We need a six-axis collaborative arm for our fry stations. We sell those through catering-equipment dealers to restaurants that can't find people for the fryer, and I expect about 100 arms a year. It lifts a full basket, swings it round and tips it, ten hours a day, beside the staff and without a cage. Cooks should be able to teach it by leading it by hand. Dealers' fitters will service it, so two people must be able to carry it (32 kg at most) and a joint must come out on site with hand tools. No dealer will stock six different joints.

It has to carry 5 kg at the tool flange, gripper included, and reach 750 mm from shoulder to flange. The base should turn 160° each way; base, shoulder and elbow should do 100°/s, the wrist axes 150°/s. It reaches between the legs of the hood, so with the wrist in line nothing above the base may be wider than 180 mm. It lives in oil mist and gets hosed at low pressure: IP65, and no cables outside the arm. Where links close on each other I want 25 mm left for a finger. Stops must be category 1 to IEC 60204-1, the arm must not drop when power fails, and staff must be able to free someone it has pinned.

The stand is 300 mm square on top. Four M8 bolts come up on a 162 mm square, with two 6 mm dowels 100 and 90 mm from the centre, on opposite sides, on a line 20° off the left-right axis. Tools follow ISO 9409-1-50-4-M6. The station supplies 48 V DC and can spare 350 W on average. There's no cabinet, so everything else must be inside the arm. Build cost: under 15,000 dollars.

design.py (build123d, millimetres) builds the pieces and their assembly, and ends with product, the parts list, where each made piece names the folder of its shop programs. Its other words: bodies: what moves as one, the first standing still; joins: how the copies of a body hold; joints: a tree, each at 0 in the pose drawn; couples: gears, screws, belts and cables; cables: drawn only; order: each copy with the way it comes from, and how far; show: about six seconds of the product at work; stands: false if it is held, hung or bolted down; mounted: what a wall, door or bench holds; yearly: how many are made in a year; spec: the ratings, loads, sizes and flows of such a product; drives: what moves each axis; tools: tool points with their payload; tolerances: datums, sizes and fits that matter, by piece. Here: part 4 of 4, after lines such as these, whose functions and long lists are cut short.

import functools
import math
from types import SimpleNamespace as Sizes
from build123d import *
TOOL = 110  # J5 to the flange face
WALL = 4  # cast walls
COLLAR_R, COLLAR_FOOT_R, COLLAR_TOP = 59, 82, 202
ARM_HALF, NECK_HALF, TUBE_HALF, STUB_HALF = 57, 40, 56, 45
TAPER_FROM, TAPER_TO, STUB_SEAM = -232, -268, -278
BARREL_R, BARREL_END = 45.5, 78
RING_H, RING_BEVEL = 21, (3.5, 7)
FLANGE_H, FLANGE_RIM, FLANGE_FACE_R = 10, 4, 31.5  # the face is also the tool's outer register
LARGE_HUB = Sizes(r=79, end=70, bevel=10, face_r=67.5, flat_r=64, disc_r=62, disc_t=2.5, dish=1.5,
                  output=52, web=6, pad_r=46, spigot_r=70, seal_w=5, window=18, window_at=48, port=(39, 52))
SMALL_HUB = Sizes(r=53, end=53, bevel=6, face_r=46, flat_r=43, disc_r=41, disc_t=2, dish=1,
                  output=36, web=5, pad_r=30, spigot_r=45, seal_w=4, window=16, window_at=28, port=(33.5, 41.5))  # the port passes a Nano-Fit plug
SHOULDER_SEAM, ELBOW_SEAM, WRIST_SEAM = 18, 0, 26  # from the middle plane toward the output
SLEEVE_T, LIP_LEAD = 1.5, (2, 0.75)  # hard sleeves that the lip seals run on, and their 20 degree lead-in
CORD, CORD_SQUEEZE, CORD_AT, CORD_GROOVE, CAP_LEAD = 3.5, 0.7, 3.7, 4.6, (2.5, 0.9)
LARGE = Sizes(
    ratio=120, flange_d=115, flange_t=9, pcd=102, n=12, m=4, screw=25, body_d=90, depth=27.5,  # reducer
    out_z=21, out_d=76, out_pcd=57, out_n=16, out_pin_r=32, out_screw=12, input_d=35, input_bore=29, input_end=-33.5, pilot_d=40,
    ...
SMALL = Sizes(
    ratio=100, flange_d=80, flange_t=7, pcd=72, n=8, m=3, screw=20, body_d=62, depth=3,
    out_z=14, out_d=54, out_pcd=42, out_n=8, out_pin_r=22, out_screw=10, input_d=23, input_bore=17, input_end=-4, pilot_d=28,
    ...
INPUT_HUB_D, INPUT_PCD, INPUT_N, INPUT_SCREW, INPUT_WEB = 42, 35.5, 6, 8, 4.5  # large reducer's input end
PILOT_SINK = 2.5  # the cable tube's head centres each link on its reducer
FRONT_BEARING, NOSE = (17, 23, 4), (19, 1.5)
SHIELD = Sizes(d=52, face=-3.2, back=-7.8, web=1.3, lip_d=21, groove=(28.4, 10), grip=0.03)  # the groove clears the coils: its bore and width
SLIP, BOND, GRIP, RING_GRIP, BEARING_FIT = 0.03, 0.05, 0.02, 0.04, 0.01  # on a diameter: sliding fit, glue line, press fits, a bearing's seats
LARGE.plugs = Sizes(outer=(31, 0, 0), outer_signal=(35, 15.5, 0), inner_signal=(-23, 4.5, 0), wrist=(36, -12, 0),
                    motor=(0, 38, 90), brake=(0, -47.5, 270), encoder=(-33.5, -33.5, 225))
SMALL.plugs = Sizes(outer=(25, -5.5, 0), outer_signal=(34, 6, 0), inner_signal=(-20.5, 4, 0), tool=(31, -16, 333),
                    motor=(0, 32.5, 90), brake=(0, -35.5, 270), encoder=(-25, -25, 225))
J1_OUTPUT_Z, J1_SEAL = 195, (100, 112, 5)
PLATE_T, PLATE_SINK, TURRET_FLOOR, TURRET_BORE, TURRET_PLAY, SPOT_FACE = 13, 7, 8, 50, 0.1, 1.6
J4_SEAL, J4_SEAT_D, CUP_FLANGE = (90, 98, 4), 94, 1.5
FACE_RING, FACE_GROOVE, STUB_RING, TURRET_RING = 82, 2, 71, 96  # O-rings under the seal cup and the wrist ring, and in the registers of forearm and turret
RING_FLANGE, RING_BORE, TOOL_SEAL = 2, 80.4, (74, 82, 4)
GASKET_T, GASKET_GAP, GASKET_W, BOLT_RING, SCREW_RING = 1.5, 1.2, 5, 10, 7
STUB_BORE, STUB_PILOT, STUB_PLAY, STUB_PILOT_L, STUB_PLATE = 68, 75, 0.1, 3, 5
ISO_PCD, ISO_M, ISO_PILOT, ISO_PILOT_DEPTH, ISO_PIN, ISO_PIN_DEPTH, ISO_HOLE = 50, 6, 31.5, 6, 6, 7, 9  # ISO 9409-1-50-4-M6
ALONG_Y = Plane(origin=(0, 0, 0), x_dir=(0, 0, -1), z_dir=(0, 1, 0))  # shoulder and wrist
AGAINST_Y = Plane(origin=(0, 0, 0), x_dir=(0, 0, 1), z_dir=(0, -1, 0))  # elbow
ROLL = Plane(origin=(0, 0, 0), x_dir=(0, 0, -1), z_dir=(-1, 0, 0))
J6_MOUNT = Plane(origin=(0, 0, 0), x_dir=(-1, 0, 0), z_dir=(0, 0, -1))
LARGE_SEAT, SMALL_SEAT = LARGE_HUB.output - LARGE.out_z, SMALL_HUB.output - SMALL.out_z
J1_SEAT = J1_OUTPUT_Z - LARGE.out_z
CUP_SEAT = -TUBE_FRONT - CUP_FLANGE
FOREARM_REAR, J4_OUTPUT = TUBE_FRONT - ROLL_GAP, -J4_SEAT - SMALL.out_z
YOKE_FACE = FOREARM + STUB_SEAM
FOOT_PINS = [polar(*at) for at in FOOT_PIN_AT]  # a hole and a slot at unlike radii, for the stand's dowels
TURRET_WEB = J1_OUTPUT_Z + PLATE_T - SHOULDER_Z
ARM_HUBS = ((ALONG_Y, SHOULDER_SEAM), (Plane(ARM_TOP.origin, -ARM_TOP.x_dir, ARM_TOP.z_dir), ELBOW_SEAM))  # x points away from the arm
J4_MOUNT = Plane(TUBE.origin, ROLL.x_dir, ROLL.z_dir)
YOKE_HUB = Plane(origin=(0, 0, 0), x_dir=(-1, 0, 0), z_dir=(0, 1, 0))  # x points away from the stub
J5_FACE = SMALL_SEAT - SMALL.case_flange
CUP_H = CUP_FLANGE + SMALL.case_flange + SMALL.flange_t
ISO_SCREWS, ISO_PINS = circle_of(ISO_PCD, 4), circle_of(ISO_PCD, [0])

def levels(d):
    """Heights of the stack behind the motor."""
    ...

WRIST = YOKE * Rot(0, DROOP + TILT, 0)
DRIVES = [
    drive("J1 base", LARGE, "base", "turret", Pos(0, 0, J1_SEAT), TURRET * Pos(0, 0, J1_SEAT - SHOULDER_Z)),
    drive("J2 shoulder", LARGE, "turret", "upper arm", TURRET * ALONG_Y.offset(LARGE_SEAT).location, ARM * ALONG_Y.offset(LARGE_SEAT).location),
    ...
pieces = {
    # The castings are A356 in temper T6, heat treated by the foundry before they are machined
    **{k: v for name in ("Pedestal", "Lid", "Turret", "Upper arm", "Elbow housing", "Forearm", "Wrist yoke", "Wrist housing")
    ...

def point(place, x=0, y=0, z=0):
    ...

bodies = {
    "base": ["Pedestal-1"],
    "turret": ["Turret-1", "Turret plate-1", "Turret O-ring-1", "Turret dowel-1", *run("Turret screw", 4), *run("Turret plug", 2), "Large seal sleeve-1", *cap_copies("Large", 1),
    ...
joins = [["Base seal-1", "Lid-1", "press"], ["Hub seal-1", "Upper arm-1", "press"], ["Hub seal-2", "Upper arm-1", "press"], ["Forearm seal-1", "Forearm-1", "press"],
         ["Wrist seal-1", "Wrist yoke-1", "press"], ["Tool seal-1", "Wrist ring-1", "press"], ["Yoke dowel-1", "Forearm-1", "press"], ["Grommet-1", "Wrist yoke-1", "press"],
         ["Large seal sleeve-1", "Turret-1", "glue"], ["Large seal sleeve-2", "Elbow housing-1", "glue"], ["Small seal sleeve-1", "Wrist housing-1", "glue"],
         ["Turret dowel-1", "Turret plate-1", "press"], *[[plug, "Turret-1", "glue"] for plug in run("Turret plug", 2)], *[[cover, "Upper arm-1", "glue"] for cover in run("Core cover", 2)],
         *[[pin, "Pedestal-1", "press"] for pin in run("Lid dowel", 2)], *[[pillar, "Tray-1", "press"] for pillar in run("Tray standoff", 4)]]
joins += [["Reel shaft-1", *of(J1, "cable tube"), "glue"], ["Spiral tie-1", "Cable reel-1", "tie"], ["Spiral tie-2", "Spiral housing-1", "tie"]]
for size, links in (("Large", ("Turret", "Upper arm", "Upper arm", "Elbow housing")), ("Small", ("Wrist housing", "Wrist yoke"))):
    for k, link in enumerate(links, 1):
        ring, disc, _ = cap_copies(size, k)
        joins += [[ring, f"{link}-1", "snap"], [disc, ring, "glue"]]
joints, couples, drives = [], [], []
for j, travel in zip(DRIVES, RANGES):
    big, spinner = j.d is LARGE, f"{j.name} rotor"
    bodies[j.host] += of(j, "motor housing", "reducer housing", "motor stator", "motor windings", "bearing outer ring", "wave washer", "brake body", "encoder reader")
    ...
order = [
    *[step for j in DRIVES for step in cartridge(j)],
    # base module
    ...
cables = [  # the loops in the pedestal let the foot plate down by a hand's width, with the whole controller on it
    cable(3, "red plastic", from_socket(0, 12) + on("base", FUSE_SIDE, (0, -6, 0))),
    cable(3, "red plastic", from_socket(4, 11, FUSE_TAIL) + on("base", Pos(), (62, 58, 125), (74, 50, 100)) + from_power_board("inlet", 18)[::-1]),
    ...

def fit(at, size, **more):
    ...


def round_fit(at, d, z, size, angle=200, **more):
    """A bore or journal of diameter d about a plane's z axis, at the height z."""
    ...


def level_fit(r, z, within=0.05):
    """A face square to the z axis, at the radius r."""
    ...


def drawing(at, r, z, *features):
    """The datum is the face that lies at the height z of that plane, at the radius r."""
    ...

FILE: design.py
def drive_fits(size, d, hub):
    at, z = Plane.XY, levels(d)
    return {
        f"{size} rotor shaft": drawing(at, d.bearing[0] / 2 + 0.7, d.wall_z, round_fit(at, d.bearing[0] + BEARING_FIT, d.wall_z - d.bearing[2] / 2, "js6", ra=0.8),
                                       round_fit(at, d.rotor_bore - SLIP, d.stack_z - 2, "h7"), round_fit(at, d.ring_bore + RING_GRIP, z.shaft_end + 1.5, "h6"), level_fit(d.shaft_bore / 2 + 0.35, z.shaft_end, 0.1),
                                       *([round_fit(at, INPUT_HUB_D + SLIP, d.input_end + 2, "H7", position=0.03), round_fit(at, d.shaft_bore, z.shaft_end + 4, "H7")] if d is LARGE else
                                         [round_fit(at, d.input_bore - SLIP, d.input_end + 1, "h7", position=0.03), level_fit(NOSE[0] / 2 - 0.4, d.input_end - FRONT_BEARING[2]),
                                          round_fit(at, FRONT_BEARING[0] + BEARING_FIT, d.input_end - 2, "js6", position=0.03, ra=0.8)])),
        f"{size} motor housing": drawing(at, d.pcd / 2, 0, round_fit(at, d.body_d + SLIP, -2, "H7"), round_fit(at, d.motor_d + BOND, d.stack_z - 2, "H7", position=0.03),
                                         round_fit(at, d.bearing[1] + BEARING_FIT, d.wall_z - 2, "H6", position=0.03, ra=0.8),
                                         level_fit(d.washer[0] / 2 + 1, d.case_end), level_fit(d.washer[0] / 2 + 1, z.washer_seat),
                                         *[round_fit(at, d.case_d, -d.case_flange - 4, "h7"), round_fit(at, SHIELD.d, SHIELD.back + 2, "H6", position=0.03),
                                           level_fit(SHIELD.d / 2 - 0.4, SHIELD.back)] * (d is SMALL)),
        f"{size} cable tube": drawing(at, d.pilot_d / 2 - 2, d.out_z - PILOT_SINK, round_fit(at, d.pilot_d - SLIP, d.out_z, "h7"), round_fit(at, d.tube[1] + BEARING_FIT, z.tube_end + 2, "js6"),
                                      level_fit(d.tube[1] / 2 - 0.4, z.tube_end, 0.1)),
        f"{size} seal sleeve": drawing(at, hub.spigot_r - 0.6, 0, round_fit(at, 2 * (hub.spigot_r - SLEEVE_T) + BOND, 2, "H8"), round_fit(at, 2 * hub.spigot_r, 2, "h9", ra=0.4))}


def cap_fit(hub, at, way):
    return round_fit(at, 2 * (hub.r - WALL), way * (hub.end - CORD_AT - 1), "H8", ra=1.6)


def output_fits(hub, d, seam, at):
    return round_fit(at, d.pilot_d, hub.output + 2, "H7"), round_fit(at, 2 * (hub.r - WALL), seam + 4, "H8"), cap_fit(hub, at, 1)


def drum_fits(hub, seam, at):
    return round_fit(at, 2 * (hub.spigot_r - SLEEVE_T), seam + 3, "h8"), cap_fit(hub, at, -1)


def pilot_fit(d, at, face):
    return round_fit(at, d.body_d + SLIP, face + 3, "H7") if d is LARGE else round_fit(at, d.case_d + SLIP, face - 3, "H7")


LARGE_FACE, J1_FACE, XY = LARGE_SEAT + LARGE.flange_t, J1_SEAT + LARGE.flange_t, Plane.XY
tolerances = {
    **drive_fits("Large", LARGE, LARGE_HUB), **drive_fits("Small", SMALL, SMALL_HUB),
    "End shield": drawing(XY, SHIELD.d / 2 - 1, SHIELD.back, round_fit(XY, SHIELD.d + SHIELD.grip, SHIELD.back + 2, "js6"), level_fit(SHIELD.lip_d / 2 + 0.4, SMALL.input_end),
                          round_fit(XY, FRONT_BEARING[1] + BEARING_FIT, SHIELD.back + 2, "H6", position=0.03, ra=0.8)),
    "Foot plate": drawing(XY, 50, 0, fit((*FOOT_PINS[0], 2), "H8")),
    "Lid": drawing(XY, LARGE.pcd / 2, J1_FACE, pilot_fit(LARGE, XY, J1_FACE), round_fit(XY, J1_SEAL[1], COLLAR_TOP - 2, "H8")),
    "Turret plate": drawing(XY, 36, 0, round_fit(XY, LARGE.pilot_d, 2, "H7"), round_fit(XY, J1_SEAL[0], 7, "h8", ra=0.4)),
    "Turret": drawing(ALONG_Y, LARGE.pcd / 2, LARGE_FACE, pilot_fit(LARGE, ALONG_Y, LARGE_FACE), *drum_fits(LARGE_HUB, SHOULDER_SEAM, ALONG_Y),
                      round_fit(XY, J1_SEAL[0] + TURRET_PLAY, TURRET_WEB - 1, "H8"), level_fit(TURRET_BORE / 2 + 5, TURRET_WEB), level_fit((TURRET_RING + FACE_GROOVE) / 2, TURRET_WEB + GASKET_GAP)),
    "Upper arm": drawing(ALONG_Y, 36, LARGE_HUB.output, *[feature for at, seam in ARM_HUBS for feature in output_fits(LARGE_HUB, LARGE, seam, at)]),
    "Elbow housing": drawing(AGAINST_Y, LARGE.pcd / 2, LARGE_FACE, pilot_fit(LARGE, AGAINST_Y, LARGE_FACE), *drum_fits(LARGE_HUB, ELBOW_SEAM, AGAINST_Y), pilot_fit(SMALL, J4_MOUNT, CUP_SEAT)),
    "Forearm": drawing(ROLL, STUB_HALF - 3, -STUB_SEAM, round_fit(ROLL, STUB_PILOT, -STUB_SEAM - 2, "H8"), round_fit(ROLL, SMALL.pilot_d, 2 - J4_OUTPUT, "H7"),
                       round_fit(ROLL, J4_SEAL[1], 5 - FOREARM_REAR, "H8")),
    "Wrist yoke": drawing(Plane.YZ, STUB_HALF - 3, YOKE_FACE, round_fit(Plane.YZ, STUB_PILOT - STUB_PLAY, YOKE_FACE + 1, "h8"), *output_fits(SMALL_HUB, SMALL, WRIST_SEAM, YOKE_HUB)),
    "Wrist housing": drawing(ALONG_Y, SMALL.pcd / 2, J5_FACE, pilot_fit(SMALL, ALONG_Y, J5_FACE), *drum_fits(SMALL_HUB, WRIST_SEAM, ALONG_Y), pilot_fit(SMALL, J6_MOUNT, BARREL_END)),
    "Seal cup": drawing(XY, SMALL.pcd / 2, 0, round_fit(XY, J4_SEAL[0], CUP_H / 2, "h9", ra=0.4), round_fit(XY, SMALL.case_d + 0.1, 0.5, "H8")),
    "Wrist ring": drawing(XY, SMALL.pcd / 2, 0, round_fit(XY, TOOL_SEAL[1], RING_H - 2, "H8"), round_fit(XY, SMALL.case_d + 0.1, 0.5, "H8")),
    "Tool flange": drawing(XY, FLANGE_FACE_R - 5, FLANGE_H, round_fit(XY, 2 * FLANGE_FACE_R, FLANGE_H - 3, "h8"), round_fit(XY, ISO_PILOT, FLANGE_H - 3, "H7"), fit((*ISO_PINS[0], FLANGE_H - 3), "H7"),
                           round_fit(XY, SMALL.pilot_d, 1.5, "H7"), round_fit(XY, TOOL_SEAL[0], -1.5, "h9", ra=0.4))}


def pose(seconds, *angles):
    return {"move": {j.name: a for j, a in zip(DRIVES, angles)}, "seconds": seconds}


product = {
    "name": "Six-axis collaborative robot arm",
    "yearly": 100,
    "pieces": pieces, "bodies": bodies, "joins": joins, "joints": joints, "couples": couples, "drives": drives, "order": order,
    "tools": [{"on": "Tool flange-1", "at": point(WRIST, z=-TOOL), "payload_kg": 5}],
    "show": [pose(1.4, -45, -50, 25, 0, 17, 0), pose(1.0, -45, -20, 25, 0, 5, 90), pose(1.6, 140, -45, 50, 0, 10, 0),
             pose(1.0, 140, -55, 60, 85, 70, -180), pose(1.8, 0, 0, 0, 0, 0, 0)],

    # Rails. 48 V from an outside supply of 32 A: Power socket (two contacts a pole), slow 15 A fuse in the Fuse holder, Power board.
    #   48 V motor rail, 14 A lasting and 28 A for seconds: through a transistor switch with soft start; XT30 plugs and 2.5 mm2 cores as far as J3,
    #     then a 7 A fuse, Nano-Fit plugs and 0.5 mm2 for the wrist (5.4 A at its rated torques and speeds).
    #     The chopper holds it to 54 V: the Braking resistor then takes 1620 W (30 A, on three contacts a pole), and all six motors at peak torque and full speed give back 1570 W.
    #   48 V gate line (3 mA) and 48 V brake line (0.75 A): a 2 A fuse, then a path of the Safety relay each, and no way round it. Neither is joined to the motor rail.
    #   24 V, 3 A: Converter; feeds the Computer, the Safety relay and, through a 2 A fuse, the drivers' logic and the tool.
    #   12 V: on the Power board for the chopper; on each driver board for its gate drivers and its 3.3 V.
    # Stop button, guard (two channels each) and reset button: Stop button socket, yellow cable to the Safety relay. Both stop in category 1 of IEC 60204-1.
    #   The relay's run signal falls at once, and the motors bring the arm to rest in 0.35 s and hold it. At 0.5 s the relay opens the brake line, and the brakes,
    #   whose coils empty into 27 V, hold 20 ms later. At 0.6 s it opens the gate line and the motor rail. The Computer's watchdog and the resistor's cut-out stop the arm likewise.
    #   Without the gate line a bridge can only short its windings, which it does. A guard stop ends when the guard closes; the others need the reset.
    # Rescue: the Joint selector (violet leads: six taps out from the Power board, the wiper back) picks one joint,
    #   and the Brake release button (two contacts, blue leads of two cores out and back) asks the Safety relay for it.
    #   Only if both contacts close after the arm has stopped does the relay feed the brake line and the pick line, whose voltage names the joint; a stuck contact bars the reset.
    #   That driver alone shorts its windings and lifts its brake: the loaded shoulder then yields at 6 degrees a second at most. Without mains, a 48 V battery at the Power socket serves.
    # Harness, 8 cores (motor rail, return, 24 V, gate, brake and pick lines, CAN pair): Power board, then the six driver boards in a chain through the hollow shafts; a flat jumper from J5 to J6.
    #   From the Power board to J2 its extra-fine stranded cores run unbroken: in J1's spiral they lie side by side in a flat PTFE jacket, 3 x 8, and turn with the turret from the reel on.
    #   J1's board hangs on a branch, spliced under heat-shrink just outside its tie; its inner plugs stay empty.
    # J1 to J6: each driver board drives its motor (orange lead; at most 13.1 A large, on two 8.5 A contacts a phase, with the winding's thermistor; 7.2 A small, on one),
    #   lifts its brake (red lead) and reads both encoders (grey flat lead).
    # Tool socket: 24 V, switched and limited to 1 A, and an RS-485 pair of its own, from J6's board. No lead passes J6, so its count of turns doesn't matter.
    # Computer: 24 V, CAN, the run signal and the state of the gate and brake lines from the Power board; Ethernet from the Network socket, green cable.
    "cables": cables,
    "tolerances": tolerances,
    "stands": False, "mounted": ["Foot plate-1"],
    "spec": {"grams": 28000, "volts": 48, "watts": 350, "ip": 65, "use": "indoor kitchen"},
}
